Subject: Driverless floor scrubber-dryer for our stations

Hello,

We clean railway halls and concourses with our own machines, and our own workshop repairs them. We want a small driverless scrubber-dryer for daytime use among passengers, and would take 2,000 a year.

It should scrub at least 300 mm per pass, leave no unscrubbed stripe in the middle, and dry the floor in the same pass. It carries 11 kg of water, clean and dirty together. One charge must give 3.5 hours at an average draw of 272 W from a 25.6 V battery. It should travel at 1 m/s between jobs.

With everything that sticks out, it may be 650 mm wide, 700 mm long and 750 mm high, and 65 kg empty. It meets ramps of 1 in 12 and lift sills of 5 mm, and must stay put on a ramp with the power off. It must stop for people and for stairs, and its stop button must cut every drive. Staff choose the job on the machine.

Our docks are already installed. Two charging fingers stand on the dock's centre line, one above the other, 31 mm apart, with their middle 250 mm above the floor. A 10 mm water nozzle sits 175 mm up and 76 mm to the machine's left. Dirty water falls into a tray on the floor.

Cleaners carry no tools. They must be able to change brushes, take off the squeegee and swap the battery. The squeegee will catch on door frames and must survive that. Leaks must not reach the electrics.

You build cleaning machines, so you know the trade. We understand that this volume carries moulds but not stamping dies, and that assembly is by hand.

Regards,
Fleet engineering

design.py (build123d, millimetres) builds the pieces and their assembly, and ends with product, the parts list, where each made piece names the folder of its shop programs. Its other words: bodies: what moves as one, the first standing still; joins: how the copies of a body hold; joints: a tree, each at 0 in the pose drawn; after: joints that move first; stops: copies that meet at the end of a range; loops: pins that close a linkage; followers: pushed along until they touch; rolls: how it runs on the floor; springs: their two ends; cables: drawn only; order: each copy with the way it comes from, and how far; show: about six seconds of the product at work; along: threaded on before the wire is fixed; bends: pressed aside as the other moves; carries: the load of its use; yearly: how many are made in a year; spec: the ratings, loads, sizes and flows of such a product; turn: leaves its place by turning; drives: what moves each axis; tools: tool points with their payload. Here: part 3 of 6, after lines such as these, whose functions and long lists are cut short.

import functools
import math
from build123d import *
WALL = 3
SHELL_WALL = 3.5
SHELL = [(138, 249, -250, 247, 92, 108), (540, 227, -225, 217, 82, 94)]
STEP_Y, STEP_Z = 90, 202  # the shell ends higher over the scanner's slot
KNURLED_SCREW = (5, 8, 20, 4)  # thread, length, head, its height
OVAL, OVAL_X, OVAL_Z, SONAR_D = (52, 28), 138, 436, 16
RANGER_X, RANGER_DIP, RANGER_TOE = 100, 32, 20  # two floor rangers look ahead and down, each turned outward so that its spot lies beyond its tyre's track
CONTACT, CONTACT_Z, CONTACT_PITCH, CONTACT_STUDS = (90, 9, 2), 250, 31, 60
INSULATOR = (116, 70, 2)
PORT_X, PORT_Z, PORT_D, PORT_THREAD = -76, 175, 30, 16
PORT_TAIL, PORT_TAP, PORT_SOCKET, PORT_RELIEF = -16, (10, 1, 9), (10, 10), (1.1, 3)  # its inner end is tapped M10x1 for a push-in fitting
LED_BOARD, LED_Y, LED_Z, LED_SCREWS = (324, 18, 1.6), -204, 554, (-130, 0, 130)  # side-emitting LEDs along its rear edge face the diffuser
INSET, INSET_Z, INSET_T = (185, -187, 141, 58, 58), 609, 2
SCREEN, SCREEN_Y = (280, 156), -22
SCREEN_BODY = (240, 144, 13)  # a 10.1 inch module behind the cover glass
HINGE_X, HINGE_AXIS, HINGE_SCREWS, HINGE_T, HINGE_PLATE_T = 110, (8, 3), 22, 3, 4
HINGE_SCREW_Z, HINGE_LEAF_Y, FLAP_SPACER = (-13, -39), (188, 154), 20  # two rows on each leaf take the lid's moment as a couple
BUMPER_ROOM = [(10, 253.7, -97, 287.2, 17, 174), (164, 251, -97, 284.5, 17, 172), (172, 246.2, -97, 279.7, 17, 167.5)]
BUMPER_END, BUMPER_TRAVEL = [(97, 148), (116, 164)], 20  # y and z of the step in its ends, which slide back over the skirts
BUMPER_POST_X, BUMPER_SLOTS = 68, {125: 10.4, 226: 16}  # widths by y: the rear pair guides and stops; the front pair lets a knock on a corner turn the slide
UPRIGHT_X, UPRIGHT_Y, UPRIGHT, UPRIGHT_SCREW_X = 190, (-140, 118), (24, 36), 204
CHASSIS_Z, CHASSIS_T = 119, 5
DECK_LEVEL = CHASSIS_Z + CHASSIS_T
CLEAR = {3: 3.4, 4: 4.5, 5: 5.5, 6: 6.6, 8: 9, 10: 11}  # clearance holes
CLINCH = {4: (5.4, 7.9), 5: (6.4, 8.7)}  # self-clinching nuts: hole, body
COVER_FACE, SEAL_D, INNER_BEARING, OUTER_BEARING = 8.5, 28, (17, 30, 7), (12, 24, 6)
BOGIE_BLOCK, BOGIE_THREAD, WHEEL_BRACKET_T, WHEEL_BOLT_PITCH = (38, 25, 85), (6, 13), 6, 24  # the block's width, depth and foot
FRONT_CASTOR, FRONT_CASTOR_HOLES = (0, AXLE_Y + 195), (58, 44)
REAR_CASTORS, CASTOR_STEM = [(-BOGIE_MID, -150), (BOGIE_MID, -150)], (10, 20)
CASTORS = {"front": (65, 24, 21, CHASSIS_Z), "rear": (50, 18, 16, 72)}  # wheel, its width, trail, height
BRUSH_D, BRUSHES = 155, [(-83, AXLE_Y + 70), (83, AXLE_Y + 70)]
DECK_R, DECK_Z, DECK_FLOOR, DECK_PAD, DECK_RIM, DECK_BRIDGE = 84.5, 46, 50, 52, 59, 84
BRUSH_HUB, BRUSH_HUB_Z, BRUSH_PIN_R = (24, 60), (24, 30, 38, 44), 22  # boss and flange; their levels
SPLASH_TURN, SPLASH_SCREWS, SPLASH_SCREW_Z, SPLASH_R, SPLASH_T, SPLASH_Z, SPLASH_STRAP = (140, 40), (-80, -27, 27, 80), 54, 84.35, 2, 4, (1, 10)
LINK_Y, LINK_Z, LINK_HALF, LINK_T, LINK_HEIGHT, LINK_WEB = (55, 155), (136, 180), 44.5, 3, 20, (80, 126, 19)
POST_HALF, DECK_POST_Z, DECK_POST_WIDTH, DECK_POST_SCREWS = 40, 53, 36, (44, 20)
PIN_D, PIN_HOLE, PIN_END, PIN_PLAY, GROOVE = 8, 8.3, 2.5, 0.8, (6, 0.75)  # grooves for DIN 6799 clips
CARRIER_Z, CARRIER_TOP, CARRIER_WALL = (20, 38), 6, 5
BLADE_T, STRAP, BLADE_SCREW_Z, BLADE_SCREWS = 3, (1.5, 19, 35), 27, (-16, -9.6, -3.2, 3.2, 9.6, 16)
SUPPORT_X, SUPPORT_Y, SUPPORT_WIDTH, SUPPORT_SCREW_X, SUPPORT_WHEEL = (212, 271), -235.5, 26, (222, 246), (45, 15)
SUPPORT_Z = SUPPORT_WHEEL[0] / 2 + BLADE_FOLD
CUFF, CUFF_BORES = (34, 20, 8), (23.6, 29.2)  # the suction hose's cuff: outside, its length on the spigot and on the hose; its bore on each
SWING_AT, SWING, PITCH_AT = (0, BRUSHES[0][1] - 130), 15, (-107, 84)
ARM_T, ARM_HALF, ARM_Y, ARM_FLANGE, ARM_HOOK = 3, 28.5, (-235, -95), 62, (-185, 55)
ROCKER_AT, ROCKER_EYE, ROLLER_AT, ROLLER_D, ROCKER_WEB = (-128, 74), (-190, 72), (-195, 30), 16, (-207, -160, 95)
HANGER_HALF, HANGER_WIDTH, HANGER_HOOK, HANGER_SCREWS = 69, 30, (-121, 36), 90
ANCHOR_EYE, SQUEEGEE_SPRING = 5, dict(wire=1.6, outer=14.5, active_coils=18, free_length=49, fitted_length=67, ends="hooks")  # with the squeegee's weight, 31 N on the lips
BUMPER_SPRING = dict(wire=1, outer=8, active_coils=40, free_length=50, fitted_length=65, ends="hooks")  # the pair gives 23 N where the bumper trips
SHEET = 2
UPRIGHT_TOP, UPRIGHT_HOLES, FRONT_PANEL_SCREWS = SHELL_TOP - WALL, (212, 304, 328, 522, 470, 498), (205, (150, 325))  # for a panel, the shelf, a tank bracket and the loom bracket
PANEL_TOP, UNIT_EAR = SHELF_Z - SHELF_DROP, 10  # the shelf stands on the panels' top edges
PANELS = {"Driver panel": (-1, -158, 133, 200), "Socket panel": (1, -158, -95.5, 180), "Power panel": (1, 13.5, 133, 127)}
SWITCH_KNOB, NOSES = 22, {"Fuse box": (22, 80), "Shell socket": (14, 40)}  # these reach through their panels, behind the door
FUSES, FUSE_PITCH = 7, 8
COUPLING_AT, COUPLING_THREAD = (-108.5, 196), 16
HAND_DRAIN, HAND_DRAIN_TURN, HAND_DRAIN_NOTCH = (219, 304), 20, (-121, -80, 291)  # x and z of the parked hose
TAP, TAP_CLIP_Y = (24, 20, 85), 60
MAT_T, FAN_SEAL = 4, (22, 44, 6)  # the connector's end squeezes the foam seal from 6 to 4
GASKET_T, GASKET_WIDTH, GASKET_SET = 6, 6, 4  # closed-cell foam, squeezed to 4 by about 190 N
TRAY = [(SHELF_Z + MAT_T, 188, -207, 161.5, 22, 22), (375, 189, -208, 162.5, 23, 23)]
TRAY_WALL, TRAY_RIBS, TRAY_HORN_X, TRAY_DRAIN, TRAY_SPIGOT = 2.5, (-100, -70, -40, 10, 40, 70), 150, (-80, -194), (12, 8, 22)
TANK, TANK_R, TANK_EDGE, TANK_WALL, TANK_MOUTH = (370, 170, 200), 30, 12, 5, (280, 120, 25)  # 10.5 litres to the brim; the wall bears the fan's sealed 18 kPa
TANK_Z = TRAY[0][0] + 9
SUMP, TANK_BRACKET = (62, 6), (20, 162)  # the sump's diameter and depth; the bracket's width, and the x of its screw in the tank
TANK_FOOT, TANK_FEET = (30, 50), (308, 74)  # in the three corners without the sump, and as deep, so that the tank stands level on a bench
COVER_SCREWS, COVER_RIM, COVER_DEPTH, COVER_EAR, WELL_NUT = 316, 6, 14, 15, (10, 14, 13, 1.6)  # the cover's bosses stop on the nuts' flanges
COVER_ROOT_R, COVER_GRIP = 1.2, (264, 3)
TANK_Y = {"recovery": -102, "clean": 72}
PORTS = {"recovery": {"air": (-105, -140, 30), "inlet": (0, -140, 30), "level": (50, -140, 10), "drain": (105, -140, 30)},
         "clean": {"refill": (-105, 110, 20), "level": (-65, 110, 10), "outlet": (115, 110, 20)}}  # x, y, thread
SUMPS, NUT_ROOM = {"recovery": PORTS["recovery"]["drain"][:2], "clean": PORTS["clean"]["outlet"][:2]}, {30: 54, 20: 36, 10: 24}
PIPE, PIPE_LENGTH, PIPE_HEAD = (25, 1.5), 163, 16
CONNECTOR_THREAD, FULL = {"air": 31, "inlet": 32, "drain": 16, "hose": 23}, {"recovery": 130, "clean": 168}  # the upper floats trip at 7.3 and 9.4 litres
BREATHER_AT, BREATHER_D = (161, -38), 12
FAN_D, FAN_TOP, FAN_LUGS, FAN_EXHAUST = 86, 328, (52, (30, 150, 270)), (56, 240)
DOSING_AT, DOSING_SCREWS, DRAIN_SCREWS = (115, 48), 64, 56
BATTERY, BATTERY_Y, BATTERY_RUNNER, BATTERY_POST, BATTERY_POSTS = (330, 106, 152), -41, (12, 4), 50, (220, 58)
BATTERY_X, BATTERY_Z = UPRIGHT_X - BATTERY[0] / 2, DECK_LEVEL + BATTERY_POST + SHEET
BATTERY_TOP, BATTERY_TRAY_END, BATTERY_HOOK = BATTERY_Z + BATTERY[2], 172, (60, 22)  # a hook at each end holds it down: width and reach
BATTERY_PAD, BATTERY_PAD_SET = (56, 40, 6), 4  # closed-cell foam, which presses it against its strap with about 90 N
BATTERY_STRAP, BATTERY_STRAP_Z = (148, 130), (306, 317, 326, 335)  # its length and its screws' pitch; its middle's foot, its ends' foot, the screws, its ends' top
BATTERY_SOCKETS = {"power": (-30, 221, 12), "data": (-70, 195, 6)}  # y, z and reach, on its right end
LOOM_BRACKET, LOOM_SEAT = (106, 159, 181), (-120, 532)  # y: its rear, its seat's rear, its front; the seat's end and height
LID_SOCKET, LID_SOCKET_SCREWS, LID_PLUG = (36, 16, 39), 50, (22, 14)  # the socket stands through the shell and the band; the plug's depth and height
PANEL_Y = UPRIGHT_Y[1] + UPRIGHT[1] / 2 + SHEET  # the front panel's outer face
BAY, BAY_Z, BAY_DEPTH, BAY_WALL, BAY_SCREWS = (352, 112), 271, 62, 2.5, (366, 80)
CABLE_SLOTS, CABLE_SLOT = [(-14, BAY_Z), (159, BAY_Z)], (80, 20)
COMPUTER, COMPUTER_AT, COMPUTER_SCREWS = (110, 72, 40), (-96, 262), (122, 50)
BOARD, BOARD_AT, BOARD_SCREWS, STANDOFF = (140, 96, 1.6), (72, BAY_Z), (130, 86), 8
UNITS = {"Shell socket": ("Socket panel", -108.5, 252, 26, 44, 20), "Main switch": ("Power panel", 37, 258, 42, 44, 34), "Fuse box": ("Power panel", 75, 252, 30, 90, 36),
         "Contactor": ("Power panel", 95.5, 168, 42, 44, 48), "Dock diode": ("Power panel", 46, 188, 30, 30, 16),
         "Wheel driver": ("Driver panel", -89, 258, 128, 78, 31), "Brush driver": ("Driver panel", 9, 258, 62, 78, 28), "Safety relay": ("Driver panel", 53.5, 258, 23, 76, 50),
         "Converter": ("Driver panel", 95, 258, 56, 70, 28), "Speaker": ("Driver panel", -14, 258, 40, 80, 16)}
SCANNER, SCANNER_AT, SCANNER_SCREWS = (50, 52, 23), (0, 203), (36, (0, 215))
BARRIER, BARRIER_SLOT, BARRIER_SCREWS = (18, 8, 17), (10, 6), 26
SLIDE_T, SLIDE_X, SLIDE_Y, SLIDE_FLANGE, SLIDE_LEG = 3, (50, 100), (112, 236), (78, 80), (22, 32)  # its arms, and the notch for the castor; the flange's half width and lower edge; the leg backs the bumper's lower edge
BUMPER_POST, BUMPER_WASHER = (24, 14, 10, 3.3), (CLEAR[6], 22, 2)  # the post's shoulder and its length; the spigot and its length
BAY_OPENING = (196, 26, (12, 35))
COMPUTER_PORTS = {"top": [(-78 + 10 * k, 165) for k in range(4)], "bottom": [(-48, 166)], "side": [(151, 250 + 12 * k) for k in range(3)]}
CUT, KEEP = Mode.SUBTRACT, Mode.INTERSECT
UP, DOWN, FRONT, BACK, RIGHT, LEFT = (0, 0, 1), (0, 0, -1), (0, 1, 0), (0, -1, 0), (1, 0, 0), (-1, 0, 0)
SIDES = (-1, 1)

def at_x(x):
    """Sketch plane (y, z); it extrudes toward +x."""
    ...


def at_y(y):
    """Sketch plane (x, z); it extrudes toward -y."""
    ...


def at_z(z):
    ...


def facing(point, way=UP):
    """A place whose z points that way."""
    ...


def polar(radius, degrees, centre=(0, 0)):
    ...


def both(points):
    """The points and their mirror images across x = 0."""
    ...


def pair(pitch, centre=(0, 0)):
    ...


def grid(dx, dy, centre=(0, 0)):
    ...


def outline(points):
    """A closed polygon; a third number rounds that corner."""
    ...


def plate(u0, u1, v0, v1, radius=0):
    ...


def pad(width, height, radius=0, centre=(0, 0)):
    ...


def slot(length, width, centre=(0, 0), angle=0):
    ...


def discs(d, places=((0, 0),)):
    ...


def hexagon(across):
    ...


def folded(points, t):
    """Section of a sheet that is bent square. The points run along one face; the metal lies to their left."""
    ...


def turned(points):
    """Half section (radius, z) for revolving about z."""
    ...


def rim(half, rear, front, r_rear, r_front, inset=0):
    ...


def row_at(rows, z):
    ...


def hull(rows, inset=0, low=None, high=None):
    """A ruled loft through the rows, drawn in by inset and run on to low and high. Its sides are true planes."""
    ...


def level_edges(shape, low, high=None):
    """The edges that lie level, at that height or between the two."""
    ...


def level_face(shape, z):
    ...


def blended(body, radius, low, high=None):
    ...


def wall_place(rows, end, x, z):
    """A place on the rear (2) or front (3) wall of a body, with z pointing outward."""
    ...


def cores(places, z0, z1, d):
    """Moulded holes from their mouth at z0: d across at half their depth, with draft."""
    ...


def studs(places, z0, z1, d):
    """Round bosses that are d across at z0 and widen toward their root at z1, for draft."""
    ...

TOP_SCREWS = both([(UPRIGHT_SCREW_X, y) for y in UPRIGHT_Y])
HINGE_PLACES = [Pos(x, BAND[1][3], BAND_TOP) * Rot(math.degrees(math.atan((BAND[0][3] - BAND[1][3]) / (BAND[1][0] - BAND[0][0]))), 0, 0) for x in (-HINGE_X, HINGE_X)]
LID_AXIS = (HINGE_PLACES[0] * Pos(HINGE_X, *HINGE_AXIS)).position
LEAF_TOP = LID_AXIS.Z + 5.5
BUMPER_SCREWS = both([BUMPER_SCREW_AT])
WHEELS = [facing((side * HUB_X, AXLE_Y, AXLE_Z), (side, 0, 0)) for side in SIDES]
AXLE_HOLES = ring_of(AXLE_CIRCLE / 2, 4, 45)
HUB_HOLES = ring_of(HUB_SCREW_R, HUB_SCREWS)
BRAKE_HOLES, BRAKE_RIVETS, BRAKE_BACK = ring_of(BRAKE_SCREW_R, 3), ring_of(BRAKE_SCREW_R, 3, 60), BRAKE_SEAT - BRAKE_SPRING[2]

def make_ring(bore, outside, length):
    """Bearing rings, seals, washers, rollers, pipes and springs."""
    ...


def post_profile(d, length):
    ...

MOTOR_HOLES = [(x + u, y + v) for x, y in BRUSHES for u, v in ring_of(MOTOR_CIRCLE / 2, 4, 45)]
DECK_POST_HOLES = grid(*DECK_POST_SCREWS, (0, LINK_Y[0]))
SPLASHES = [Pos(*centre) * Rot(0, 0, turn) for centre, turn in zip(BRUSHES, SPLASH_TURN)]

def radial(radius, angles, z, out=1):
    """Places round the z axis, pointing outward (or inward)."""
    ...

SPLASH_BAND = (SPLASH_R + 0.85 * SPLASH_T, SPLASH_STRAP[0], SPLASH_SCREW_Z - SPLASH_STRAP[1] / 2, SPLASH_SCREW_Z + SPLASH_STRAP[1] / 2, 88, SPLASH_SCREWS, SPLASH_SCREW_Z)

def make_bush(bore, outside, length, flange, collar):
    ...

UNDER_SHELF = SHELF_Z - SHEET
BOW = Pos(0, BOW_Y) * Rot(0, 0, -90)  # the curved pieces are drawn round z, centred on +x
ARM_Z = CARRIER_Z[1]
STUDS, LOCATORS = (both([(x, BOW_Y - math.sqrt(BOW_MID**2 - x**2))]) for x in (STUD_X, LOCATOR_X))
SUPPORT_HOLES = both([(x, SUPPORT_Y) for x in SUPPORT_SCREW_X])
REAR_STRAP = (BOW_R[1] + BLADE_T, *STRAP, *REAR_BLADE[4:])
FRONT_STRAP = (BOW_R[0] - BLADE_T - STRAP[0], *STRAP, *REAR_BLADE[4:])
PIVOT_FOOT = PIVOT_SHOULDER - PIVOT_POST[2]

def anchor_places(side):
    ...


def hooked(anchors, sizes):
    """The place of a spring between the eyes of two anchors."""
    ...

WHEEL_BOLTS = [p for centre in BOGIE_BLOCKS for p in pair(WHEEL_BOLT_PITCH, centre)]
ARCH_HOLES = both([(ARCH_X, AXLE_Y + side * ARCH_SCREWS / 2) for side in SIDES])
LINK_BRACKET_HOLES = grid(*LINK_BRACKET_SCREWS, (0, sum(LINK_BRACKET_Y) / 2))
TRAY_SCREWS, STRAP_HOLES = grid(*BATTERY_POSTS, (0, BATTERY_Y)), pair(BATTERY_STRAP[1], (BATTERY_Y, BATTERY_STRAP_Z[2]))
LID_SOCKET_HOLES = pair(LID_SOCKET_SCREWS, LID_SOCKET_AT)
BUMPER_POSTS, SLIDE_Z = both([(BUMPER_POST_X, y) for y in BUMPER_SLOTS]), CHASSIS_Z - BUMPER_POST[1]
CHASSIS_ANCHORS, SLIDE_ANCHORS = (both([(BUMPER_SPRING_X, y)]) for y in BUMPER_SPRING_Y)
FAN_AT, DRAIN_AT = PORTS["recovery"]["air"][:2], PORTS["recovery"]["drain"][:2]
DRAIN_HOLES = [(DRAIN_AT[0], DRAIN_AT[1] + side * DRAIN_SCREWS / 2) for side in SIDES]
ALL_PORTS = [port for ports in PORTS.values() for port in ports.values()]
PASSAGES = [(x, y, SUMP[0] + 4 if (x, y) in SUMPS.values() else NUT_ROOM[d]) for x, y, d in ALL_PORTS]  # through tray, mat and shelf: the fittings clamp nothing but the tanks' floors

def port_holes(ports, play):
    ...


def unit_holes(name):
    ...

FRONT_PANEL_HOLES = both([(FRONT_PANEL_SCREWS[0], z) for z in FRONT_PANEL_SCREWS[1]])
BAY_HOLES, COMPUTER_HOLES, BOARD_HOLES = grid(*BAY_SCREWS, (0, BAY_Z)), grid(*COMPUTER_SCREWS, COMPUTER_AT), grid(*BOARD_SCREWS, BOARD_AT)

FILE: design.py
@functools.cache
def make_front_panel():
    x, low, top = UPRIGHT_X + UPRIGHT[0], DECK_LEVEL + 2, UNDER_SHELF - 3
    half = [(x, top, 4), (x, low, 4), (LINK_HALF + 14, low, 4), (LINK_HALF + 14, STEP_Z, 8)]
    with BuildPart() as panel:
        extrude(at_y(PANEL_Y) * outline(half + [(-p[0], *p[1:]) for p in half[::-1]]), SHEET)
        for d, places in ((CLEAR[4], FRONT_PANEL_HOLES), (CLINCH[4][0], BAY_HOLES + COMPUTER_HOLES), (4.2, BOARD_HOLES)):
            extrude(at_y(PANEL_Y) * discs(d, places), SHEET, mode=CUT)
        extrude(at_y(PANEL_Y) * Sketch([slot(*CABLE_SLOT, at, 90) for at in CABLE_SLOTS]), SHEET, mode=CUT)
    return panel.part


def bay_body(inset):
    """The electronics cover's box; z points out of the front panel, and y down."""
    with BuildPart() as body:
        extrude(pad(BAY[0] - 2 * inset, BAY[1] - 2 * inset, 12 - inset), BAY_DEPTH - inset, taper=1.5)
        fillet(body.faces().sort_by(Axis.Z)[-1].edges(), 6 - inset)
    return body.part


def bay_openings():
    """The lid's loom comes in from above; the scanner's and bumper's leads leave below."""
    return at_y(BAY[1] / 2 + 40) * slot(*BAY_OPENING), at_y(10 - BAY[1] / 2) * slot(*BAY_OPENING)


@functools.cache
def make_electronics_cover():
    with BuildPart() as cover:
        add(bay_body(0))
        extrude(pad(BAY_SCREWS[0] + 12, BAY[1] + 12, 14), BAY_WALL)
        fillet(level_edges(cover, BAY_WALL).filter_by(lambda e: abs(e.center().X) < BAY[0] / 2 and abs(e.center().Y) < BAY[1] / 2), 1.2)
        add(bay_body(BAY_WALL), mode=CUT)
        extrude(discs(CLEAR[4], grid(*BAY_SCREWS)), BAY_WALL, mode=CUT)
        extrude(at_z(BAY_DEPTH) * Sketch([slot(60, 4, (COMPUTER_AT[0] + 12 * k, 0), 90) for k in range(-4, 5)]), -BAY_WALL, mode=CUT)
        for opening in bay_openings():
            extrude(opening, 50, mode=CUT)
    return cover.part


@functools.cache
def make_battery_tray():
    """A channel that guides the battery, with an end wall whose hook reaches over it."""
    (width, reach), half, foot = BATTERY_HOOK, BATTERY[1] / 2 + SHEET + 0.3, BATTERY_Z - SHEET
    wall, top = UPRIGHT_X - BATTERY[0] - BATTERY_PAD_SET - SHEET, BATTERY_TOP + 0.3 + SHEET
    with BuildPart() as tray:
        extrude(at_x(wall + 7) * folded([(BATTERY_Y - half, foot + 16), (BATTERY_Y - half, foot), (BATTERY_Y + half, foot), (BATTERY_Y + half, foot + 16)], SHEET), BATTERY_TRAY_END - wall - 7)
        extrude(at_y(BATTERY_Y + width / 2) * folded([(wall + reach, top), (wall, top), (wall, foot), (wall + 8, foot)], SHEET), width)
        extrude(at_z(foot) * discs(CLEAR[5], TRAY_SCREWS), SHEET, mode=CUT)
    return tray.part


@functools.cache
def make_battery_post():
    with BuildPart() as post:
        extrude(hexagon(10), BATTERY_POST)
        extrude(discs(5), -8)
        extrude(at_z(BATTERY_POST) * discs(5), -10, mode=CUT)
    return post.part


@functools.cache
def make_battery_pad():
    with BuildPart() as mat:
        extrude(pad(*BATTERY_PAD[:2], 4), BATTERY_PAD[2])
    return mat.part


@functools.cache
def make_battery_strap():
    """It bridges the notch in the shelf's flange, bears on the battery's end and hooks over its top."""
    (length, pitch), (low, foot, screw, top), (width, reach), face = BATTERY_STRAP, BATTERY_STRAP_Z, BATTERY_HOOK, UPRIGHT_X + SHEET
    half = [(width / 2 + 4, BATTERY_TOP - 5, 1), (width / 2 + 4, top, 4), (length / 2, top, 4), (length / 2, foot, 4), (width / 2 + 20, foot, 4), (width / 2 + 8, low, 4)]
    with BuildPart() as strap:
        extrude(at_x(face) * outline(half + [(-p[0], *p[1:]) for p in half[::-1]]), -SHEET)
        extrude(at_y(width / 2) * folded([(face, foot), (face, BATTERY_TOP + SHEET), (face - reach, BATTERY_TOP + SHEET)], SHEET), width)
        extrude(at_x(face) * discs(CLEAR[5], pair(pitch, (0, screw))), -SHEET, mode=CUT)
    return strap.part


@functools.cache
def make_bumper_slide():
    """It carries the bumper at half its height, on posts 101 apart: a push low or high can't cock it."""
    (x0, x1), (rear, notch), (leg, low), spigot = SLIDE_X, SLIDE_Y, SLIDE_LEG, BUMPER_POST[2]
    front, guide = round(row_at(BUMPER_ROOM, SLIDE_Z - 7)[3], 2), min(BUMPER_SLOTS.values())
    half, edge = SLIDE_FLANGE
    flange = [(x1, SLIDE_Z + 1), (x1, edge), (leg, edge, 10), (leg, low, 8)]
    plan = [(x1, rear), (x1, front - 32, 10), (half, front - 10), (half, front)]
    with BuildPart() as slide:
        extrude(at_x(-x1) * folded([(front, low), (front, SLIDE_Z), (rear, SLIDE_Z)], SLIDE_T), 2 * x1)
        extrude(at_y(front + 1) * outline(flange + [(-p[0], *p[1:]) for p in flange[::-1]]), front, mode=KEEP)
        extrude(outline(plan + [(-p[0], *p[1:]) for p in plan[::-1]]), SLIDE_Z, mode=KEEP)
        extrude(at_z(SLIDE_Z) * plate(-x0, x0, 0, notch, 12), -SLIDE_T, mode=CUT)
        extrude(at_z(SLIDE_Z) * Sketch([slot(spigot + BUMPER_TRAVEL + BUMPER_SLOTS[y] - guide, BUMPER_SLOTS[y], (x, y + BUMPER_TRAVEL / 2), 90) for x, y in BUMPER_POSTS]), -SLIDE_T, mode=CUT)
        extrude(at_z(SLIDE_Z) * discs(3, SLIDE_ANCHORS), -SLIDE_T, mode=CUT)
        extrude(at_y(front) * discs(KNURLED_SCREW[0], BUMPER_SCREWS), SLIDE_T, mode=CUT)
    return slide.part


def bumper_post_profile():
    d, length, spigot, rise = BUMPER_POST
    return [*post_profile(d, length), (spigot / 2, length), (spigot / 2, length + rise - 0.3), (spigot / 2 - 0.3, length + rise)]


@functools.cache
def make_bumper_post():
    top = bumper_post_profile()[-1][1]
    with BuildPart() as post:
        revolve(turned([(CLEAR[6] / 2, 0), *bumper_post_profile(), (CLEAR[6] / 2, top)]), Axis.Z)
    return post.part


@functools.cache
def make_hinge_plate():
    with BuildPart() as backing:
        extrude(pad(HINGE_SCREWS + 16, 16, 3), HINGE_PLATE_T)
        extrude(discs(4, pair(HINGE_SCREWS)), HINGE_PLATE_T, mode=CUT)
    return backing.part


LID_OPEN = round(90 - HINGE_PLACES[0].orientation.X)


@functools.cache
def make_hinge_leaf():
    y, z = HINGE_AXIS
    with BuildPart() as leaf:
        extrude(at_y(HINGE_T) * (plate(-20, 20, HINGE_SCREW_Z[1] - 8, 0) - discs(CLEAR[4], [p for row in HINGE_SCREW_Z for p in pair(HINGE_SCREWS, (0, row))])), HINGE_T)
        for x in (-20, 10):
            extrude(at_x(x) * (discs(11, [HINGE_AXIS]) + outline([(1, -6), (5, -6), (y + 3, z - 4), (y - 4, z), (1, -1)])), 10)
        extrude(at_x(-15) * discs(5, [HINGE_AXIS]), 30)
    return leaf.part


@functools.cache
def make_hinge_flap():
    (reach, far), rise = [y - LID_AXIS.Y for y in HINGE_LEAF_Y], LEAF_TOP - LID_AXIS.Z
    with BuildPart() as flap:
        extrude(at_x(-9.95) * (discs(11) + plate(reach + 8, 0, -1.5, 1.5) + plate(reach + 8, reach + 12, 0, rise)), 19.9)
        extrude(at_z(rise) * (plate(-18, 18, far - 7, reach + 12, 3) - discs(CLEAR[4], [p for row in (reach, far) for p in pair(HINGE_SCREWS, (0, row))])), -HINGE_T)
        extrude(at_x(-6) * plate(0, 13, HINGE_T - HINGE_AXIS[0], -2), 12)  # the stop
        extrude(at_x(-10) * discs(5), 20, mode=CUT)
    return flap.part

# ---------------------------------------------------------------- water and air
TANK_FLOOR, TANK_TOP = TANK_Z + TANK_WALL, TANK_Z + TANK[2]


def tank_body(kind, inset):
    half, depth, height, (x, y) = TANK[0] / 2, TANK[1] / 2, TANK[2], SUMPS[kind]
    shrunk = inset * math.tan(math.pi / 8)
    r, drop = SUMP[0] / 2 - shrunk, SUMP[1]
    with BuildPart() as body:
        for z in (inset, height - inset):
            extrude(at_z(height / 2) * rim(half, -depth, depth, TANK_R, TANK_R, inset), z - height / 2, taper=1.15)
        fillet(body.faces().sort_by(Axis.Z)[0].edges() + body.faces().sort_by(Axis.Z)[-1].edges(), TANK_EDGE - inset)
        add(Solid.make_cone(r - drop, r, drop, Plane((x, y - TANK_Y[kind], inset - drop))))  # the sump, through which it drains empty
        for foot in grid(*TANK_FEET):
            if foot[0] * x < 0 or foot[1] * (y - TANK_Y[kind]) < 0:
                extrude(at_z(inset) * pad(TANK_FOOT[0] - 2 * shrunk, TANK_FOOT[1] - 2 * shrunk, 12 - shrunk, foot), -drop, taper=45)
    return body.part


def sunk(point):
    """How far a port lies under the tank's floor."""
    return SUMP[1] * (tuple(point[:2]) in SUMPS.values())


def tank_ports(kind):
    return [(x, y - TANK_Y[kind], d) for x, y, d in PORTS[kind].values()]


BRACKET_NUTS = {kind: both([(TANK_BRACKET[1], y)]) for kind, y in zip(TANK_Y, UPRIGHT_Y)}


def top_holes(kind):
    """The nuts of the cover and of the two brackets, and the clean tank's breather."""
    nuts = pair(COVER_SCREWS) + [(x, y - TANK_Y[kind]) for x, y in BRACKET_NUTS[kind]]
    return [(*p, WELL_NUT[0]) for p in nuts] + [(*BREATHER_AT, BREATHER_D)] * (kind == "clean")


def tank(kind):
    with BuildPart() as hollow:
        add(tank_body(kind, 0))
        add(tank_body(kind, TANK_WALL), mode=CUT)
        extrude(at_z(TANK[2]) * pad(*TANK_MOUTH), -2 * TANK_WALL, mode=CUT)
        extrude(at_z(TANK[2]) * port_holes(top_holes(kind), 0), -2 * TANK_WALL, mode=CUT)
        extrude(port_holes(tank_ports(kind), 0.5), 2 * TANK_WALL, both=True, mode=CUT)
    return hollow.part


@functools.cache
def make_clean_tank():
    return tank("clean")


@functools.cache
def make_recovery_tank():
    return tank("recovery")


@functools.cache
def make_tank_bracket():
    """It holds a tank down on the tray, from an upright."""
    (width, x), z, top = TANK_BRACKET, UPRIGHT_HOLES[3], TANK_TOP + WELL_NUT[3] + SHEET
    with BuildPart() as bracket:
        extrude(at_y(width / 2) * folded([(UPRIGHT_X, z - 10), (UPRIGHT_X, top), (x - 8, top)], SHEET), width)
        extrude(at_x(UPRIGHT_X) * discs(CLINCH[4][0], [(0, z)]), -SHEET, mode=CUT)
        extrude(at_z(top) * discs(CLEAR[5], [(x, 0)]), -SHEET, mode=CUT)
    return bracket.part


def tray_holes():
    """The cores of the fittings' passages and of the drain."""
    foot, (_, bore, length) = TRAY[0][0], TRAY_SPIGOT
    return [core for *at, d in PASSAGES for core in cores([at], TANK_Z + 1, foot - 1, d)] + cores([TRAY_DRAIN], foot + TRAY_WALL + 1, foot - length - 1, bore)


@functools.cache
def make_drip_tray():
    """The tanks stand on its ribs, between its horns. What runs down them leaves by its spigot, past the electrics."""
    (foot, half, rear, front, *_), top = TRAY[0], TRAY[1][0]
    floor, reach_x, reach_y = foot + TRAY_WALL, TANK[0] / 2 - 1.3, TANK[1] / 2 - 1.3
    back, ahead = TANK_Y.values()
    gaps = [(rear + 1, back - reach_y), (back + reach_y, ahead - reach_y), (ahead + reach_y, front - 1)]
    horns = [plate(x - 0.8, x + 0.8, *gap) for x in (-TRAY_HORN_X, TRAY_HORN_X) for gap in gaps] + [plate(side * reach_x, side * (half - 1), y - 0.8, y + 0.8) for side in SIDES for y in TANK_Y.values()]
    with BuildPart() as tray:
        add(blended(hull(TRAY), TRAY_WALL + 1.5, foot))
        add(blended(hull(TRAY, TRAY_WALL, low=floor, high=top + 1), 1.5, floor), mode=CUT)
        for y in TRAY_RIBS:
            extrude(at_z(floor) * pad(TANK_FEET[0] - TANK_FOOT[0] - 8, 1.5, 0, (0, y)), TANK_Z - floor, taper=1)
        for horn in horns:
            extrude(at_z(floor) * horn, top - 3 - floor, taper=0.6)
        add([collar for *at, d in PASSAGES for collar in studs([at], TANK_Z, floor, d + 3.4)])
        add(studs([TRAY_DRAIN], foot - TRAY_SPIGOT[2], foot, TRAY_SPIGOT[0]))
        add(tray_holes(), mode=CUT)
    return tray.part


def mouth(grown):
    return pad(TANK_MOUTH[0] + 2 * grown, TANK_MOUTH[1] + 2 * grown, TANK_MOUTH[2] + grown)


@functools.cache
def make_tank_cover():
    """A deep dish with a rim, stiff enough to press the gasket all round from its two ears."""
    ears, floor = pair(COVER_SCREWS), WALL - COVER_DEPTH - 0.5
    with BuildPart() as cover:
        for z, inset, height, taper, mode in ((0, 0, WALL + COVER_RIM, 1, Mode.ADD), (WALL, 2.6, COVER_RIM, -1, CUT)):
            for face in (mouth(10 - inset), slot(COVER_SCREWS + 2 * (COVER_EAR - inset), 2 * (COVER_EAR - inset))):
                extrude(at_z(z) * face, height, taper=taper, mode=mode)
        fillet(level_edges(cover, WALL), COVER_ROOT_R)
        extrude(mouth(-0.6), -COVER_DEPTH, taper=2)
        add(studs(ears, WELL_NUT[3] - GASKET_SET, 0, 11))
        fillet([edge for wire in level_face(cover, 0).inner_wires() for edge in wire.edges()], COVER_ROOT_R)
        fillet(level_edges(cover, -COVER_DEPTH), 4)
        extrude(at_z(WALL) * mouth(-3), floor - WALL, taper=2, mode=CUT)
        fillet(level_edges(cover, floor), 1.5)
        fillet(level_face(cover, WALL).inner_wires()[0].edges(), 3.5)
        extrude(at_z(floor) * slot(*COVER_GRIP), COVER_DEPTH - 0.5, taper=1)
        fillet(level_face(cover, floor).inner_wires()[0].edges(), COVER_ROOT_R)
        extrude(discs(CLEAR[5], ears), WALL, both=True, mode=CUT)
    return cover.part


@functools.cache
def make_tank_gasket():
    with BuildPart() as gasket:
        extrude(mouth(GASKET_WIDTH + COVER_ROOT_R) - mouth(COVER_ROOT_R - 0.6), GASKET_T)
    return gasket.part


@functools.cache
def make_connector(kind):
    """A tank connector: its flange lies on the tank's floor. Air and inlet have a socket for a standpipe above. Below, inlet and drain have a 25 spigot, and a hose connector a 16 spigot."""
    pipe, under, flange = PIPE[0] / 2, -CONNECTOR_THREAD[kind], 2 if kind == "drain" else 4
    r, bore, spigot, length = (10, 6, 8, 14) if kind == "hose" else (15, pipe - PIPE[1], pipe, CUFF[1] + 5)
    below = [(bore, under)] if kind == "air" else [(bore, under - length), (spigot, under - length), (spigot, under)]
    socket = [(pipe + 3, flange), (pipe + 3, 22), (pipe + 0.05, 22), (pipe + 0.05, flange)] * (kind in ("air", "inlet"))
    with BuildPart() as connector:
        revolve(turned([*below, (r, under), (r, 0), (r + 5, 0), (r + 5, flange), *socket, (bore, flange)]), Axis.Z)
    return connector.part


@functools.cache
def make_drain_tee():
    """A 25 push-fit socket above; 16 spigots below, to the dock's valve, and toward +x, to the hand hose."""
    r, socket = PIPE[0] / 2, 35
    with BuildPart() as tee:
        extrude(at_z(-13) * discs(2 * r + 6), 13 + socket)
        extrude(discs(16), -25)
        extrude(at_x(0) * discs(16), 34)
        revolve(turned([(0, -25), (6, -25), (6, -10), (r - PIPE[1], -6), (r - PIPE[1], 12), (r, 12), (r, socket), (0, socket)]), Axis.Z, mode=CUT)
        extrude(at_x(0) * discs(12), 34, mode=CUT)
    return tee.part


@functools.cache
def make_drain_tap():
    d, y0, y1 = TAP
    with BuildPart() as tap:
        revolve(turned([(6, 0), (d / 2, 0, 1), (d / 2, y1 - y0 - 14), (d / 2 - 3, y1 - y0), (6, y1 - y0), (6, 30), (0, 30), (0, 20), (6, 20)]), Axis.Z)
        extrude(at_y(-d / 2 + 1) * slot(22, 7, (0, 16), 90), 7)
    return tap.part


@functools.cache
def make_tap_clip():
    """z points off the panel, and x along the tap."""
    r, stand = TAP[0] / 2, HAND_DRAIN[0] - UPRIGHT_X
    with BuildPart() as clip:
        extrude(at_x(-8) * (plate(-7, 7, 0, stand - r + 2) + discs(2 * r + 4, [(0, stand)]) - discs(2 * r, [(0, stand)]) - plate(2 - r, r - 2, stand, 2 * stand)), 16)
        extrude(at_z(SHEET) * discs(9), stand, mode=CUT)
        extrude(discs(CLEAR[4]), SHEET, mode=CUT)
    return clip.part


@functools.cache
def make_elbow(thread, length, rise):
    """A fitting for 8 mm push-in tube: its thread points to -z, and the tube leaves toward +x at that rise."""
    with BuildPart() as elbow:
        extrude(discs(thread), -length)
        extrude(hexagon(thread + 4), 4)
        extrude(discs(13.5), rise + 7)
        extrude(at_x(0) * discs(12.5, [(0, rise)]), 20)
        extrude(at_z(rise + 4) * discs(7), -rise - length - 4, mode=CUT)
        extrude(at_x(0) * discs(6, [(0, rise)]), 20, mode=CUT)
    return elbow.part


@functools.cache
def make_check_valve():
    """A duckbill on the refill connector: water comes in from the dock, and can't run back."""
    with BuildPart() as valve:
        revolve(turned([(4, -12), (6.2, -12), (6.2, 0), (11, 0), (11, 3), (7, 3), (3.5, 24), (2, 24), (4, 3)]), Axis.Z)
    return valve.part


@functools.cache
def make_breather():
    """It vents the clean tank, and lets an overfill out into the drip tray."""
    r, foot = BREATHER_D / 2, -TANK_WALL - 3
    with BuildPart() as breather:
        revolve(turned([(r - 1.5, foot), (r - 0.5, foot), (r + 0.8, -TANK_WALL), (r, -TANK_WALL), (r, 0), (r + 2.5, 0), (r + 2.5, 3, 1), (r - 1.5, 3)]), Axis.Z)
    return breather.part


@functools.cache
def make_nut(d, across, height):
    with BuildPart() as nut:
        extrude(hexagon(across) - discs(d), height)
    return nut.part


@functools.cache
def make_standpipe():
    return make_ring(PIPE[0] - 2 * PIPE[1], PIPE[0], PIPE_LENGTH)


PIPE_TOP = TANK_FLOOR + 4 + PIPE_LENGTH
CAGE_AT, BASKET = 42, ((-22, 130), (22, 80), -17)
CAGE, CAGE_SLOTS = (50, 70), (12, 9, 1, 62)  # count, width, top and foot: 12 l/s through them draw the ball onto its seat only 18 above the level at which the upper float trips


@functools.cache
def make_pipe_head(kind):
    """A return bend on a standpipe. It ends in the float's cage, or in a shallow basket that stays above the water and lets the air out at its end far from the fan."""
    r = PIPE[0] / 2
    with BuildPart() as head:
        extrude(at_z(-16) * discs(2 * r + 6), 18)
        extrude(slot(CAGE_AT + 40, 40, (0, CAGE_AT / 2), 90), PIPE_HEAD)
        if kind == "cage":
            (d, length), (count, width, top, foot) = CAGE, CAGE_SLOTS
            extrude(at_z(2) * discs(d, [(0, CAGE_AT)]), -length - 2)
            extrude(discs(d - 4, [(0, CAGE_AT)]), 2 - length, mode=CUT)
            extrude(discs(2 * (r - PIPE[1]), [(0, CAGE_AT)]), 3, mode=CUT)
            for k in range(count // 2):
                extrude(Pos(0, CAGE_AT, -top) * Rot(0, 0, 360 * (k + 0.5) / count) * pad(d, width), top - foot, mode=CUT)
        else:
            (x0, x1), (y0, y1), low = BASKET
            extrude(at_z(low) * plate(x0, x1, y0, y1, 8), PIPE_HEAD - low)
            extrude(at_z(low + 1.5) * plate(x0 + 1.5, x1 - 1.5, y0 + 1.5, y1 - 1.5, 6.5), PIPE_HEAD - low - 3.5, mode=CUT)
            extrude(at_z(low + 4) * Sketch([plate(x, x + 2, y0 - 1, y1 + 1) for x in range(x1 - 70, x1 - 10, 5)]), 24, mode=CUT)
            extrude(at_z(low) * Sketch([plate(x, x + 2, y0 + 8, y1 - 8) for x in range(x1 - 70, x1 - 10, 15)]), 2, mode=CUT)
        extrude(at_z(2) * slot(CAGE_AT + 35, 35, (0, CAGE_AT / 2), 90), PIPE_HEAD - 4, mode=CUT)
        extrude(at_z(-16) * discs(2 * r + 0.1), 16, mode=CUT)
        extrude(discs(2 * (r - PIPE[1])), 3, mode=CUT)
    return head.part


@functools.cache
def make_float_ball():
    with BuildPart() as ball:
        Sphere(15)
    return ball.part


@functools.cache
def make_strainer():
    with BuildPart() as strainer:
        revolve(turned([(4.5, -12), (6, -12), (6, 0), (15, 0), (15, 30, 4), (0, 30), (0, 28), (13, 28), (13, 1), (4.5, 1)]), Axis.Z)
        for k in range(4):
            extrude(at_z(1) * Rot(0, 0, 45 * k) * pad(32, 1.5), 23, mode=CUT)
    return strainer.part


@functools.cache
def make_level_sensor(kind):
    top = FULL[kind] + 14
    floats = [p for z in (8, FULL[kind] - 11) for p in ((4, z), (12, z, 3), (12, z + 22, 3), (4, z + 22))]
    with BuildPart() as sensor:
        revolve(turned([(0, -23), (5, -23), (5, 0), (10, 0), (10, 4), (4, 4), *floats, (4, top), (0, top)]), Axis.Z)
    return sensor.part


@functools.cache
def make_valve(coil, bore=8):
    """An in-line valve that pushes onto a 16 spigot, with its coil or motor at +x."""
    with BuildPart() as valve:
        revolve(turned([(bore / 2, -52), (8, -52), (8, -42), (12, -42), (12, 0), (8, 0), (8, -12), (bore / 2, -12)]), Axis.Z)
        extrude(at_x(9) * pad(coil, 26, 4, (0, -26)), coil)
    return valve.part


@functools.cache
def make_dosing_pump():
    with BuildPart() as pump:
        extrude(pad(DOSING_SCREWS + 12, 30, 4) - discs(CLEAR[4], pair(DOSING_SCREWS)), -4)
        extrude(pad(52, 44, 8), -52)
        extrude(discs(9, [(0, 10), (-15, -8), (15, -8)]), -62)  # the inlet, and an outlet for each brush
        extrude(at_z(-62) * discs(5, [(0, 10), (-15, -8), (15, -8)]), 14, mode=CUT)
    return pump.part


@functools.cache
def make_drain_pump():
    with BuildPart() as pump:
        revolve(turned([(6, -20), (8, -20), (8, 0), (20, 0), (20, 62, 4), (8, 62), (8, 76), (6, 76)]), Axis.Z)
        extrude(slot(DRAIN_SCREWS + 12, 22, angle=90) - discs(12) - discs(CLEAR[4], [(0, side * DRAIN_SCREWS / 2) for side in SIDES]), 4)
    return pump.part


@functools.cache
def make_fan():
    r, lugs, exhaust = FAN_D / 2, [polar(FAN_LUGS[0], a) for a in FAN_LUGS[1]], polar(*FAN_EXHAUST)
    with BuildPart() as fan:
        revolve(turned([(12, 0), (r, 0, 2), (r, -48, 4), (r - 8, -48), (r - 8, -118, 5), (0, -118), (0, -30), (12, -30)]), Axis.Z)
        for angle in FAN_LUGS[1]:
            extrude(slot(30, 16, polar(FAN_LUGS[0] - 7, angle), angle), -4)
        extrude(at_z(-10) * slot(46, 26, polar(FAN_EXHAUST[0] - 10, FAN_EXHAUST[1]), FAN_EXHAUST[1]), -28)
        extrude(at_z(-38) * discs(25, [exhaust]), -24)
        extrude(at_z(-14) * discs(21, [exhaust]), -48, mode=CUT)
        extrude(at_z(-14) * slot(FAN_EXHAUST[0], 16, polar(FAN_EXHAUST[0] / 2, FAN_EXHAUST[1]), FAN_EXHAUST[1]), -14, mode=CUT)
        extrude(discs(CLEAR[4], lugs), -4, mode=CUT)
    return fan.part


@functools.cache
def make_isolator():
    with BuildPart() as isolator:
        revolve(turned([(2, 0), (7.5, 0), (7.5, UNDER_SHELF - FAN_TOP), (2, UNDER_SHELF - FAN_TOP), (2, UNDER_SHELF - FAN_TOP + 5), (0, UNDER_SHELF - FAN_TOP + 5), (0, 6), (2, 6)]), Axis.Z)
    return isolator.part


@functools.cache
def make_fan_seal():
    return make_ring(*FAN_SEAL)


def refill_profile():
    """(radius, z) from the inner end to the face."""
    r = PORT_THREAD / 2
    return [(r - 1, PORT_TAIL), (r, PORT_TAIL + 1), (r, -PORT_RELIEF[1]), (r - PORT_RELIEF[0], -PORT_RELIEF[1]), (r - PORT_RELIEF[0], 0), (PORT_D / 2, 0), (PORT_D / 2, 2), (PORT_D / 2 - 2, 4)]


@functools.cache
def make_refill_port():
    profile, (thread, pitch, tapped), (socket, depth) = refill_profile(), PORT_TAP, PORT_SOCKET
    bore, top = (thread - pitch) / 2, profile[-1][1]
    with BuildPart() as port:
        revolve(turned([(bore, PORT_TAIL + tapped), (thread / 2, PORT_TAIL + tapped), (thread / 2, PORT_TAIL), *profile, (socket / 2, top), (socket / 2, top - depth), (bore, top - depth - 0.2)]), Axis.Z)
    return port.part


# ---------------------------------------------------------------- electrics
@functools.cache
def make_board(width, height, thickness, holes):
    with BuildPart() as board:
        extrude(pad(width, height, 2) - discs(3.2, holes), thickness)
    return board.part


def make_controller_board():
    return make_board(*BOARD, tuple(grid(*BOARD_SCREWS)))


def make_led_board():
    return make_board(*LED_BOARD, tuple((x, 0) for x in LED_SCREWS))


@functools.cache
def make_battery():
    (length, depth, height), (runner, rise) = BATTERY, BATTERY_RUNNER
    with BuildPart() as battery:
        extrude(pad(length, depth), height)
        fillet(battery.edges(), 4)
        extrude(pad(length, depth - 2 * runner), rise, mode=CUT)
        for (y, z, reach), size in zip(BATTERY_SOCKETS.values(), ((36, 18), (14, 10))):
            extrude(at_x(length / 2) * pad(*size, 3, (y - BATTERY_Y, z - BATTERY_Z)), reach)
        extrude(at_x(length / 2) * slot(86, 44, (0, 100)), -26, mode=CUT)  # a handle to draw it out, and one to carry it
        extrude(at_x(length / 2) * pad(90, 10, 0, (0, 100)), -8)
        extrude(at_z(height) * slot(110, 30), -22, mode=CUT)
        extrude(at_z(height) * pad(114, 12), -10)
    return battery.part


# The units' keyed sockets: the middle of each, the way it faces, and the diameter of its lead.
TERMINALS = {
    "Shell socket": {"sensors": ((198, -108.5, 263), RIGHT, 10), "contacts": ((198, -108.5, 242), RIGHT, 10), "board": ((168, -108.5, 264), LEFT, 4.5), "diode": ((168, -108.5, 242), LEFT, 6)},
    "Dock diode": {"in": ((172, 42, 194), LEFT, 6), "out": ((172, 54, 181), LEFT, 6), "sense": ((178, 61, 196), FRONT, 3)},
    "Fuse box": {"battery": ((198, 75, BATTERY_SOCKETS["power"][1]), RIGHT, 8), "to switch": ((176, 75, 297), UP, 5), "from switch": ((164, 75, 297), UP, 5), "contactor": ((170, 90, 218), FRONT, 6),
                 "drivers": ((152, 74, 274), LEFT, 7), "fan": ((152, 74, 262), LEFT, 5), "converter": ((152, 67, 238), LEFT, 4), "board": ((152, 78, 238), LEFT, 4.5), "dock": ((152, 74, 218), LEFT, 6)},
    "Main switch": {"in": ((176, 37, 280), UP, 5), "out": ((164, 37, 280), UP, 5)},
    "Contactor": {"rails": ((170, 110, 190), UP, 6), "coil": ((164, 96, 190), UP, 3)},
    "Safety relay": {"coil": ((-146, 53.5, 220), DOWN, 3), "board": ((-138, 53.5, 264), RIGHT, 3.5), "stop": ((-138, 53.5, 288), RIGHT, 8.5)},
    "Converter": {"in": ((-160, 76, 228), RIGHT, 4), "out": ((-160, 116, 250), RIGHT, 4), "on": ((-160, 116, 266), RIGHT, 3)},
    "Wheel driver": {"in": ((-172, -60, 297), UP, 7), "right": ((-166, -104, 219), DOWN, 6), "left": ((-166, -45, 219), DOWN, 6), "battery": ((-168, -80, 219), DOWN, 3.5)},
    "Brush driver": {"in": ((-160, 30, 274), RIGHT, 7), "out": ((-172, -12, 297), UP, 7), "right": ((-160, 33, 234), RIGHT, 5), "left": ((-160, 22, 226), RIGHT, 5), "CAN": ((-160, 33, 244), RIGHT, 3.5)},
}


def shroud(d):
    """A socket's wall, with the slot for its plug's key."""
    return pad(d + 3.5, d + 3.5, 1) - pad(d + 1.5, d + 1.5) - pad(1.6, 4, 0, (0, d / 2 + 1))


@functools.cache
def make_unit(name):
    """A unit on a side panel: x along the panel, y upright, z off the panel."""
    width, height, depth = UNITS[name][3:]
    with BuildPart() as unit:
        extrude(pad(2 * UNIT_EAR, height + 3 * UNIT_EAR, 3) - discs(CLEAR[4], [(0, side * (height / 2 + UNIT_EAR)) for side in SIDES]), 4)
        if name == "Contactor":
            extrude(pad(width, height, 5), depth * 0.6)
            extrude(discs(width - 4), depth)
        else:
            extrude(pad(width, height, 2), depth)
        if name == "Main switch":
            extrude(discs(SWITCH_KNOB), -18)
            extrude(pad(6, SWITCH_KNOB - 2, 2), -32)
        if name in NOSES:
            extrude(pad(*NOSES[name], 2), -10)
        if name == "Fuse box":  # blade fuses, each drawn from the door's side
            extrude(at_z(-10) * Sketch([pad(11, 3.8, 0.5, (0, NOSES[name][1] / 2 - FUSE_PITCH * (k + 0.6))) for k in range(FUSES)]), -7)
        if name in ("Wheel driver", "Brush driver", "Converter"):
            extrude(at_z(depth) * Sketch([pad(4, height - 24, 0, (x, 12)) for x in range(8 - width // 2, width // 2 - 5, 8)]), -6, mode=CUT)
        if name == "Safety relay":
            extrude(at_z(depth) * Sketch([pad(width - 8, 6, 0, (0, 12 * k)) for k in range(-2, 3)]), -3, mode=CUT)
        if name == "Speaker":
            extrude(at_z(depth) * discs(width - 6), -4, taper=50, mode=CUT)
        for point, way, d in TERMINALS.get(name, {}).values():
            extrude(unit_place(name).inverse() * facing(point, way) * Pos(0, 0, -3) * shroud(d), 8)
    return unit.part


def unit_place(name):
    (panel, y, z), outside = UNITS[name][:3], name == "Speaker"
    side = PANELS[panel][0]
    out = side if outside else -side
    return Plane((side * (UPRIGHT_X - (0 if outside else SHEET)), y, z), x_dir=(0, out, 0), z_dir=(out, 0, 0)).location


def lid_plug_nose(play=0):
    """It goes in one way round only."""
    u, v = LID_SOCKET[0] / 2 - 3 + play, LID_SOCKET[1] / 2 - 3 + play
    return outline([(-u, v, 2), (u, v, 2), (u - 2, -v, 2), (2 - u, -v, 2)])


@functools.cache
def make_lid_socket():
    length, depth, height = LID_SOCKET
    with BuildPart() as socket:
        extrude(pad(LID_SOCKET_SCREWS + 10, 12, 3) - discs(CLEAR[4], pair(LID_SOCKET_SCREWS)), 2)
        extrude(pad(length, depth, 3), height)
        extrude(at_z(height) * lid_plug_nose(-0.02), -7, mode=CUT)
    return socket.part


@functools.cache
def make_lid_plug():
    (length, depth, _), (deep, height) = LID_SOCKET, LID_PLUG
    with BuildPart() as plug:
        extrude(plate(-length / 2, length / 2, depth / 2 - deep, depth / 2, 2), height)
        extrude(lid_plug_nose(), -6)
    return plug.part


@functools.cache
def make_computer():
    width, height, depth = COMPUTER
    with BuildPart() as computer:
        extrude(pad(COMPUTER_SCREWS[0] + 12, height - 6, 3) - discs(CLEAR[4], grid(*COMPUTER_SCREWS)), 3)
        extrude(pad(width, height, 3), depth)
        extrude(at_z(depth) * Sketch([pad(4, height, 0, (8 * k, 0)) for k in range(-6, 7)]), -8, mode=CUT)
        for side, row in ((-1, "top"), (1, "bottom")):
            extrude(at_y(side * height / 2) * Sketch([pad(8.4, 6, 0, (x - COMPUTER_AT[0], y - PANEL_Y)) for x, y in COMPUTER_PORTS[row]]), 3 * side, mode=CUT)
        extrude(at_x(width / 2) * Sketch([pad(9, 7, 0, (COMPUTER_AT[1] - z, y - PANEL_Y)) for y, z in COMPUTER_PORTS["side"]]), -3, mode=CUT)
    return computer.part


@functools.cache
def make_grommet(length, width, t, collar=1.5):
    with BuildPart() as grommet:
        extrude(at_z(-1.5) * slot(length + 4, width + 4), 1.5 + t + collar)
        extrude(slot(length + 6, width + 6) - slot(length, width), t, mode=CUT)
        extrude(at_z(-1.5) * slot(length - 3, width - 3), 1.5 + t + collar, mode=CUT)
    return grommet.part


@functools.cache
def make_scanner():
    side, body, head = SCANNER
    with BuildPart() as scanner:
        extrude(pad(side, side, 5), body)
        revolve(turned([(0, body), (side / 2 - 1, body), (side / 2 - 4, body + head, 3), (0, body + head)]), Axis.Z)
        extrude(discs(4, pair(SCANNER_SCREWS[0], (0, SCANNER_SCREWS[1][1] - SCANNER_AT[1]))), 8, mode=CUT)
    return scanner.part


@functools.cache
def make_eared(width, depth, height, pitch, lens=None):
    """A small sensor or camera on two M3 ears; lens says which way it looks."""
    with BuildPart() as sensor:
        extrude(pad(pitch + 8, min(depth, 10), 2) - discs(CLEAR[3], pair(pitch)), 2)
        extrude(pad(width, depth, 2), height)
        if lens:
            face = (0, lens[1] * depth / 2, 0 if lens[2] else height / 2)
            extrude(facing(face, lens) * discs(7, pair(width - 14) if width > 35 else [(0, 0)]), -1.5, mode=CUT)
    return sensor.part


@functools.cache
def make_light_barrier():
    with BuildPart() as barrier:
        add(make_eared(*BARRIER, BARRIER_SCREWS))
        extrude(at_z(BARRIER_SLOT[1]) * pad(BARRIER_SLOT[0], 10), 12, mode=CUT)
    return barrier.part


@functools.cache
def make_floor_ranger():
    """It fits a sensor bezel; its window is tipped toward the floor, which lies toward +y."""
    with BuildPart() as ranger:
        extrude(at_z(-2.5) * discs(SONAR_D), 13)
        split(bisect_by=Plane.XY.offset(5).rotated((-RANGER_DIP, 0, 0)), keep=Keep.BOTTOM)
        extrude(at_z(-2.5) * discs(SONAR_D + 3), -13.5)
    return ranger.part


@functools.cache
def make_round(*steps):
    """A round bought part, from steps (diameter, from z, to z)."""
    with BuildPart() as part:
        for d, z0, z1 in steps:
            extrude(at_z(z0) * discs(d), z1 - z0)
        chamfer(part.faces().sort_by(Axis.Z)[-1].outer_wire().edges(), 0.2)
    return part.part


@functools.cache
def make_dome(d, height, stem=0, stem_length=0):
    with BuildPart() as dome:
        revolve(turned([(0, -stem_length), (stem / 2, -stem_length), (stem / 2, 0), (d / 2, 0), (d / 2, 0.3 * height), (0.3 * d, height, 0.25 * d), (0, height)]), Axis.Z)
    return dome.part


@functools.cache
def make_screen():
    with BuildPart() as screen:
        extrude(pad(*SCREEN, 3), INSET_T)
        extrude(pad(*SCREEN_BODY[:2], 4), -SCREEN_BODY[2])
    return screen.part


# ---------------------------------------------------------------- standard parts
HEADS = {"ISO4762": {3: (5.5, 3), 4: (7, 4), 5: (8.5, 5), 6: (10, 6), 8: (13, 8), 10: (16, 10)}, "ISO7380": {3: (5.7, 1.65), 4: (7.6, 2.2), 5: (9.5, 2.75), 6: (10.5, 3.3), 8: (14, 4.4)}, "TAPPING": {2.9: (5.5, 2.4), 4.2: (8, 3.5)}}


@functools.cache
def make_screw(code):
    kind, size = code.split()
    d, length = (float(v) for v in size.lstrip("M").split("x"))
    head, height = HEADS[kind][d]
    crown = [(head / 2, 0.9 * height), (0.45 * head, height)] if kind == "ISO4762" else [(head / 2, 0.2 * height), (0.42 * head, 0.6 * height), (0.27 * head, height)]
    tip = [(0.1 * d, -length), (d / 2, 0.8 * d - length)] if kind == "TAPPING" else [(0.39 * d, -length), (d / 2, 0.11 * d - length)]
    with BuildPart() as screw:
        revolve(turned([(0, -length), *tip, (d / 2, 0), (head / 2, 0), *crown, (0, height)]), Axis.Z)
        extrude(at_z(height) * hexagon((0.75 if kind == "ISO4762" else 0.58) * d), -0.55 * height, mode=CUT)
    return screw.part


@functools.cache
def make_clinch_nut(d):
    hole, body = CLINCH[d]
    return make_bush(d, hole, 0.9, body, 2)


@functools.cache
def make_lock_nut():
    """ISO 7040 M10, with its nylon ring."""
    with BuildPart() as nut:
        extrude(hexagon(16), 8.4)
        extrude(at_z(8.4) * discs(15), 3, taper=20)
        extrude(discs(10), 11.4, mode=CUT)
    return nut.part


@functools.cache
def make_clip():
    with BuildPart() as clip:
        extrude(discs(12) - discs(GROOVE[0]) - outline([(0, -2.6), (2, -2.6), (7, -4), (7, 4), (2, 2.6), (0, 2.6)]), 0.7)
    return clip.part


@functools.cache
def make_knurled_nut():
    with BuildPart() as nut:
        revolve(turned([(4, 0), (8, 0), (8, 10.4), (16, 10.4), (16, 18.4), (4, 18.4)]), Axis.Z)
    return nut.part


# ---------------------------------------------------------------- where the copies go
def on_top(places, z):
    return [Pos(*p[:2], z) for p in places]


def from_below(places, z):
    return [facing((*p[:2], z), DOWN) for p in places]


def from_front(places, y):
    return [facing((x, y, z), FRONT) for x, z in places]


def from_outside(places, x):
    return [facing((side * x, y, z), (side, 0, 0)) for side in SIDES for y, z in places]


def within(outer, inner):
    return [a * b for a in outer for b in inner]


TURNED = [Rot(0, 0, 180), Rot()]  # a left and a right copy of a piece that is drawn on the right
CASTOR_PLACES = {"front": on_top([FRONT_CASTOR], CASTORS["front"][3]), "rear": on_top(REAR_CASTORS, CASTORS["rear"][3])}
BRUSH_PLACES = on_top(BRUSHES, 0)
CONTACT_PLACE, PORT_PLACE = wall_place(SHELL, 2, 0, CONTACT_Z), wall_place(SHELL, 2, PORT_X, PORT_Z)
CONTACT_STUD_PLACES = within([CONTACT_PLACE], from_below(grid(CONTACT_STUDS, CONTACT_PITCH), INSULATOR[2] + CONTACT[2]))
CONTACT_NUTS = within(CONTACT_STUD_PLACES, [Pos(0, 0, CONTACT[2] + 2 * INSULATOR[2] + SHELL_WALL + 0.8)])
LUGS = within(CONTACT_NUTS[2:], [Pos(0, 0, 3.2)])  # each dock lead is clamped between two nuts, metal on metal
PORT_ELBOW, ELBOW_RISE = PORT_PLACE * facing((0, 0, PORT_TAIL), DOWN), 11
SENSOR_Y = round(row_at(SHELL, OVAL_Z)[2]) - 2
SONARS = [facing((side * OVAL_X, SENSOR_Y, OVAL_Z), BACK) for side in SIDES]
RANGER_Y = round(row_at(SHELL, OVAL_Z)[3]) + 2
RANGERS = from_front(both([(RANGER_X, OVAL_Z)]), RANGER_Y)
SUPPORTS = from_outside([(SUPPORT_Y, SUPPORT_Z)], SUPPORT_X[1])
BUMPER_ANCHORS = list(zip(from_below(CHASSIS_ANCHORS, CHASSIS_Z), on_top(SLIDE_ANCHORS, SLIDE_Z)))
BUMPER_SPRINGS, SQUEEGEE_SPRINGS = [hooked(anchors, BUMPER_SPRING) for anchors in BUMPER_ANCHORS], [hooked(anchor_places(side), SQUEEGEE_SPRING) for side in SIDES]
BUMPER_POST_END = SLIDE_Z - BUMPER_POST[3]
UNIT_PLACES = {name: unit_place(name) for name in UNITS}
STRAP_SCREWS = [facing((UPRIGHT_X + SHEET, *p), RIGHT) for p in STRAP_HOLES]
LID_SOCKET_TOP = LOOM_SEAT[1] + LID_SOCKET[2]
BOARD_Y = PANEL_Y - SHEET + STANDOFF
LARGE_PORTS, SMALL_PORTS, LEVEL_PORTS = ([p for p in ALL_PORTS if p[2] == d] for d in (30, 20, 10))
OUTLET_AT, REFILL_AT, INLET_AT = PORTS["clean"]["outlet"][:2], PORTS["clean"]["refill"][:2], PORTS["recovery"]["inlet"][:2]
VALVE_Z, INLET_Z = TANK_FLOOR - CONNECTOR_THREAD["hose"] - 2, TANK_FLOOR - CONNECTOR_THREAD["inlet"] - CUFF[1] - 5
WATER_VALVE_Z, DRAIN_VALVE_Z = VALVE_Z - SUMP[1], HAND_DRAIN[1] - 13
DRAIN_TEE = Pos(*DRAIN_AT, HAND_DRAIN[1]) * Rot(0, 0, HAND_DRAIN_TURN)
COUPLING, COUPLING_RISE = Plane((UPRIGHT_X, *COUPLING_AT), x_dir=BACK, z_dir=RIGHT).location, 32
TAP_CLIP = facing((UPRIGHT_X, TAP_CLIP_Y, HAND_DRAIN[1]), RIGHT)
COVER_Z, TANK_NUTS = TANK_TOP + GASKET_SET, [p for nuts in BRACKET_NUTS.values() for p in nuts]
COVER_NUTS = [p for y in TANK_Y.values() for p in pair(COVER_SCREWS, (0, y))]
INSET_TOP = INSET_Z + INSET_T


def in_floor(ports):
    return [Pos(*p[:2], TANK_FLOOR - sunk(p)) for p in ports]


def under_floor(ports):
    return [facing((*p[:2], TANK_Z - sunk(p)), DOWN) for p in ports]


# The machine screws come with a patch of thread lock.
SCREWS = {
    "Hub screw": ("ISO4762 M3x10", within(WHEELS, from_below(HUB_HOLES, COVER_FACE))),
    "Brake screw": ("ISO7380 M3x5", within(WHEELS, from_below(BRAKE_HOLES, BRAKE_BACK))),

    "Axle screw": ("ISO7380 M6x12", within(WHEELS, from_below(AXLE_HOLES, -WHEEL_BRACKET_T))),
    "Wheel bolt": ("ISO4762 M6x16", on_top(WHEEL_BOLTS, DECK_LEVEL)),
    "Front castor screw": ("ISO4762 M5x10", from_below(grid(*FRONT_CASTOR_HOLES, FRONT_CASTOR), CHASSIS_Z - 4)),
    "Pivot screw": ("ISO7380 M8x16", on_top([SWING_AT], DECK_LEVEL)),
    "Yoke screw": ("ISO4762 M6x12", from_below([SWING_AT], PIVOT_FOOT - 1.6)),
    "Hanger screw": ("ISO4762 M5x8", from_below(pair(HANGER_SCREWS, (0, ROCKER_AT[0])), CHASSIS_Z - ARM_T)),
    "Link bracket screw": ("ISO4762 M4x8", on_top(LINK_BRACKET_HOLES, DECK_LEVEL + LINK_T + 0.8)),
    "Deck post screw": ("ISO7380 M5x10", on_top(DECK_POST_HOLES, DECK_POST_Z + LINK_T)),
    "Motor screw": ("ISO7380 M5x12", from_below(MOTOR_HOLES, DECK_Z)),
    "Brush hub screw": ("ISO7380 M5x12", from_below(BRUSHES, BRUSH_HUB_Z[0] - 1.2)),
    "Splash screw": ("ISO7380 M4x8", within(SPLASHES, radial(sum(SPLASH_BAND[:2]), SPLASH_SCREWS, SPLASH_SCREW_Z))),
    "Blade screw": ("ISO7380 M4x10", within([BOW], radial(sum(REAR_STRAP[:2]), BLADE_SCREWS, BLADE_SCREW_Z) + radial(FRONT_STRAP[0], BLADE_SCREWS, BLADE_SCREW_Z, -1))),
    "Support screw": ("ISO7380 M4x8", on_top(SUPPORT_HOLES, ARM_Z + ARM_T)),
    "Squeegee stud": ("ISO7380 M8x25", from_below(STUDS, ARM_Z - CARRIER_TOP)),
    "Locating screw": ("ISO4762 M6x8", on_top(LOCATORS, ARM_Z)),
    "Tray screw": ("ISO7380 M5x8", on_top(TRAY_SCREWS, BATTERY_Z)),
    "Arch screw": ("ISO7380 M4x8", on_top(ARCH_HOLES, DECK_LEVEL + WALL)),
    "Drain pump screw": ("ISO7380 M4x8", on_top(DRAIN_HOLES, DECK_LEVEL + 4)),
    "Upright screw": ("ISO7380 M5x10", from_below(TOP_SCREWS, CHASSIS_Z)),
    "Panel screw": ("ISO7380 M4x6", from_outside([(y, z) for y in UPRIGHT_Y for z in UPRIGHT_HOLES[:2]], UPRIGHT_X + SHEET)),
    "Shelf screw": ("ISO7380 M4x6", from_outside([(y, UPRIGHT_HOLES[2]) for y in UPRIGHT_Y], UPRIGHT_X + SHEET)),
    "Tank bracket screw": ("ISO7380 M4x6", from_outside([(y, UPRIGHT_HOLES[3]) for y in UPRIGHT_Y], UPRIGHT_X + SHEET)),
    "Loom bracket screw": ("ISO7380 M4x6", [facing((-UPRIGHT_X - SHEET, UPRIGHT_Y[1], z), LEFT) for z in UPRIGHT_HOLES[4:]]),
    "Lid socket screw": ("ISO7380 M4x6", on_top(LID_SOCKET_HOLES, LOOM_SEAT[1] + 2)),
    "Tank screw": ("ISO7380 M5x12", on_top(TANK_NUTS, TANK_TOP + WELL_NUT[3] + SHEET)),
    "Clip screw": ("ISO7380 M4x6", [TAP_CLIP * Pos(0, 0, SHEET)]),
    "Unit screw": ("ISO7380 M4x8", [place * Pos(0, z - UNITS[name][2], 4) for name, place in UNIT_PLACES.items() for _, z in unit_holes(name)]),
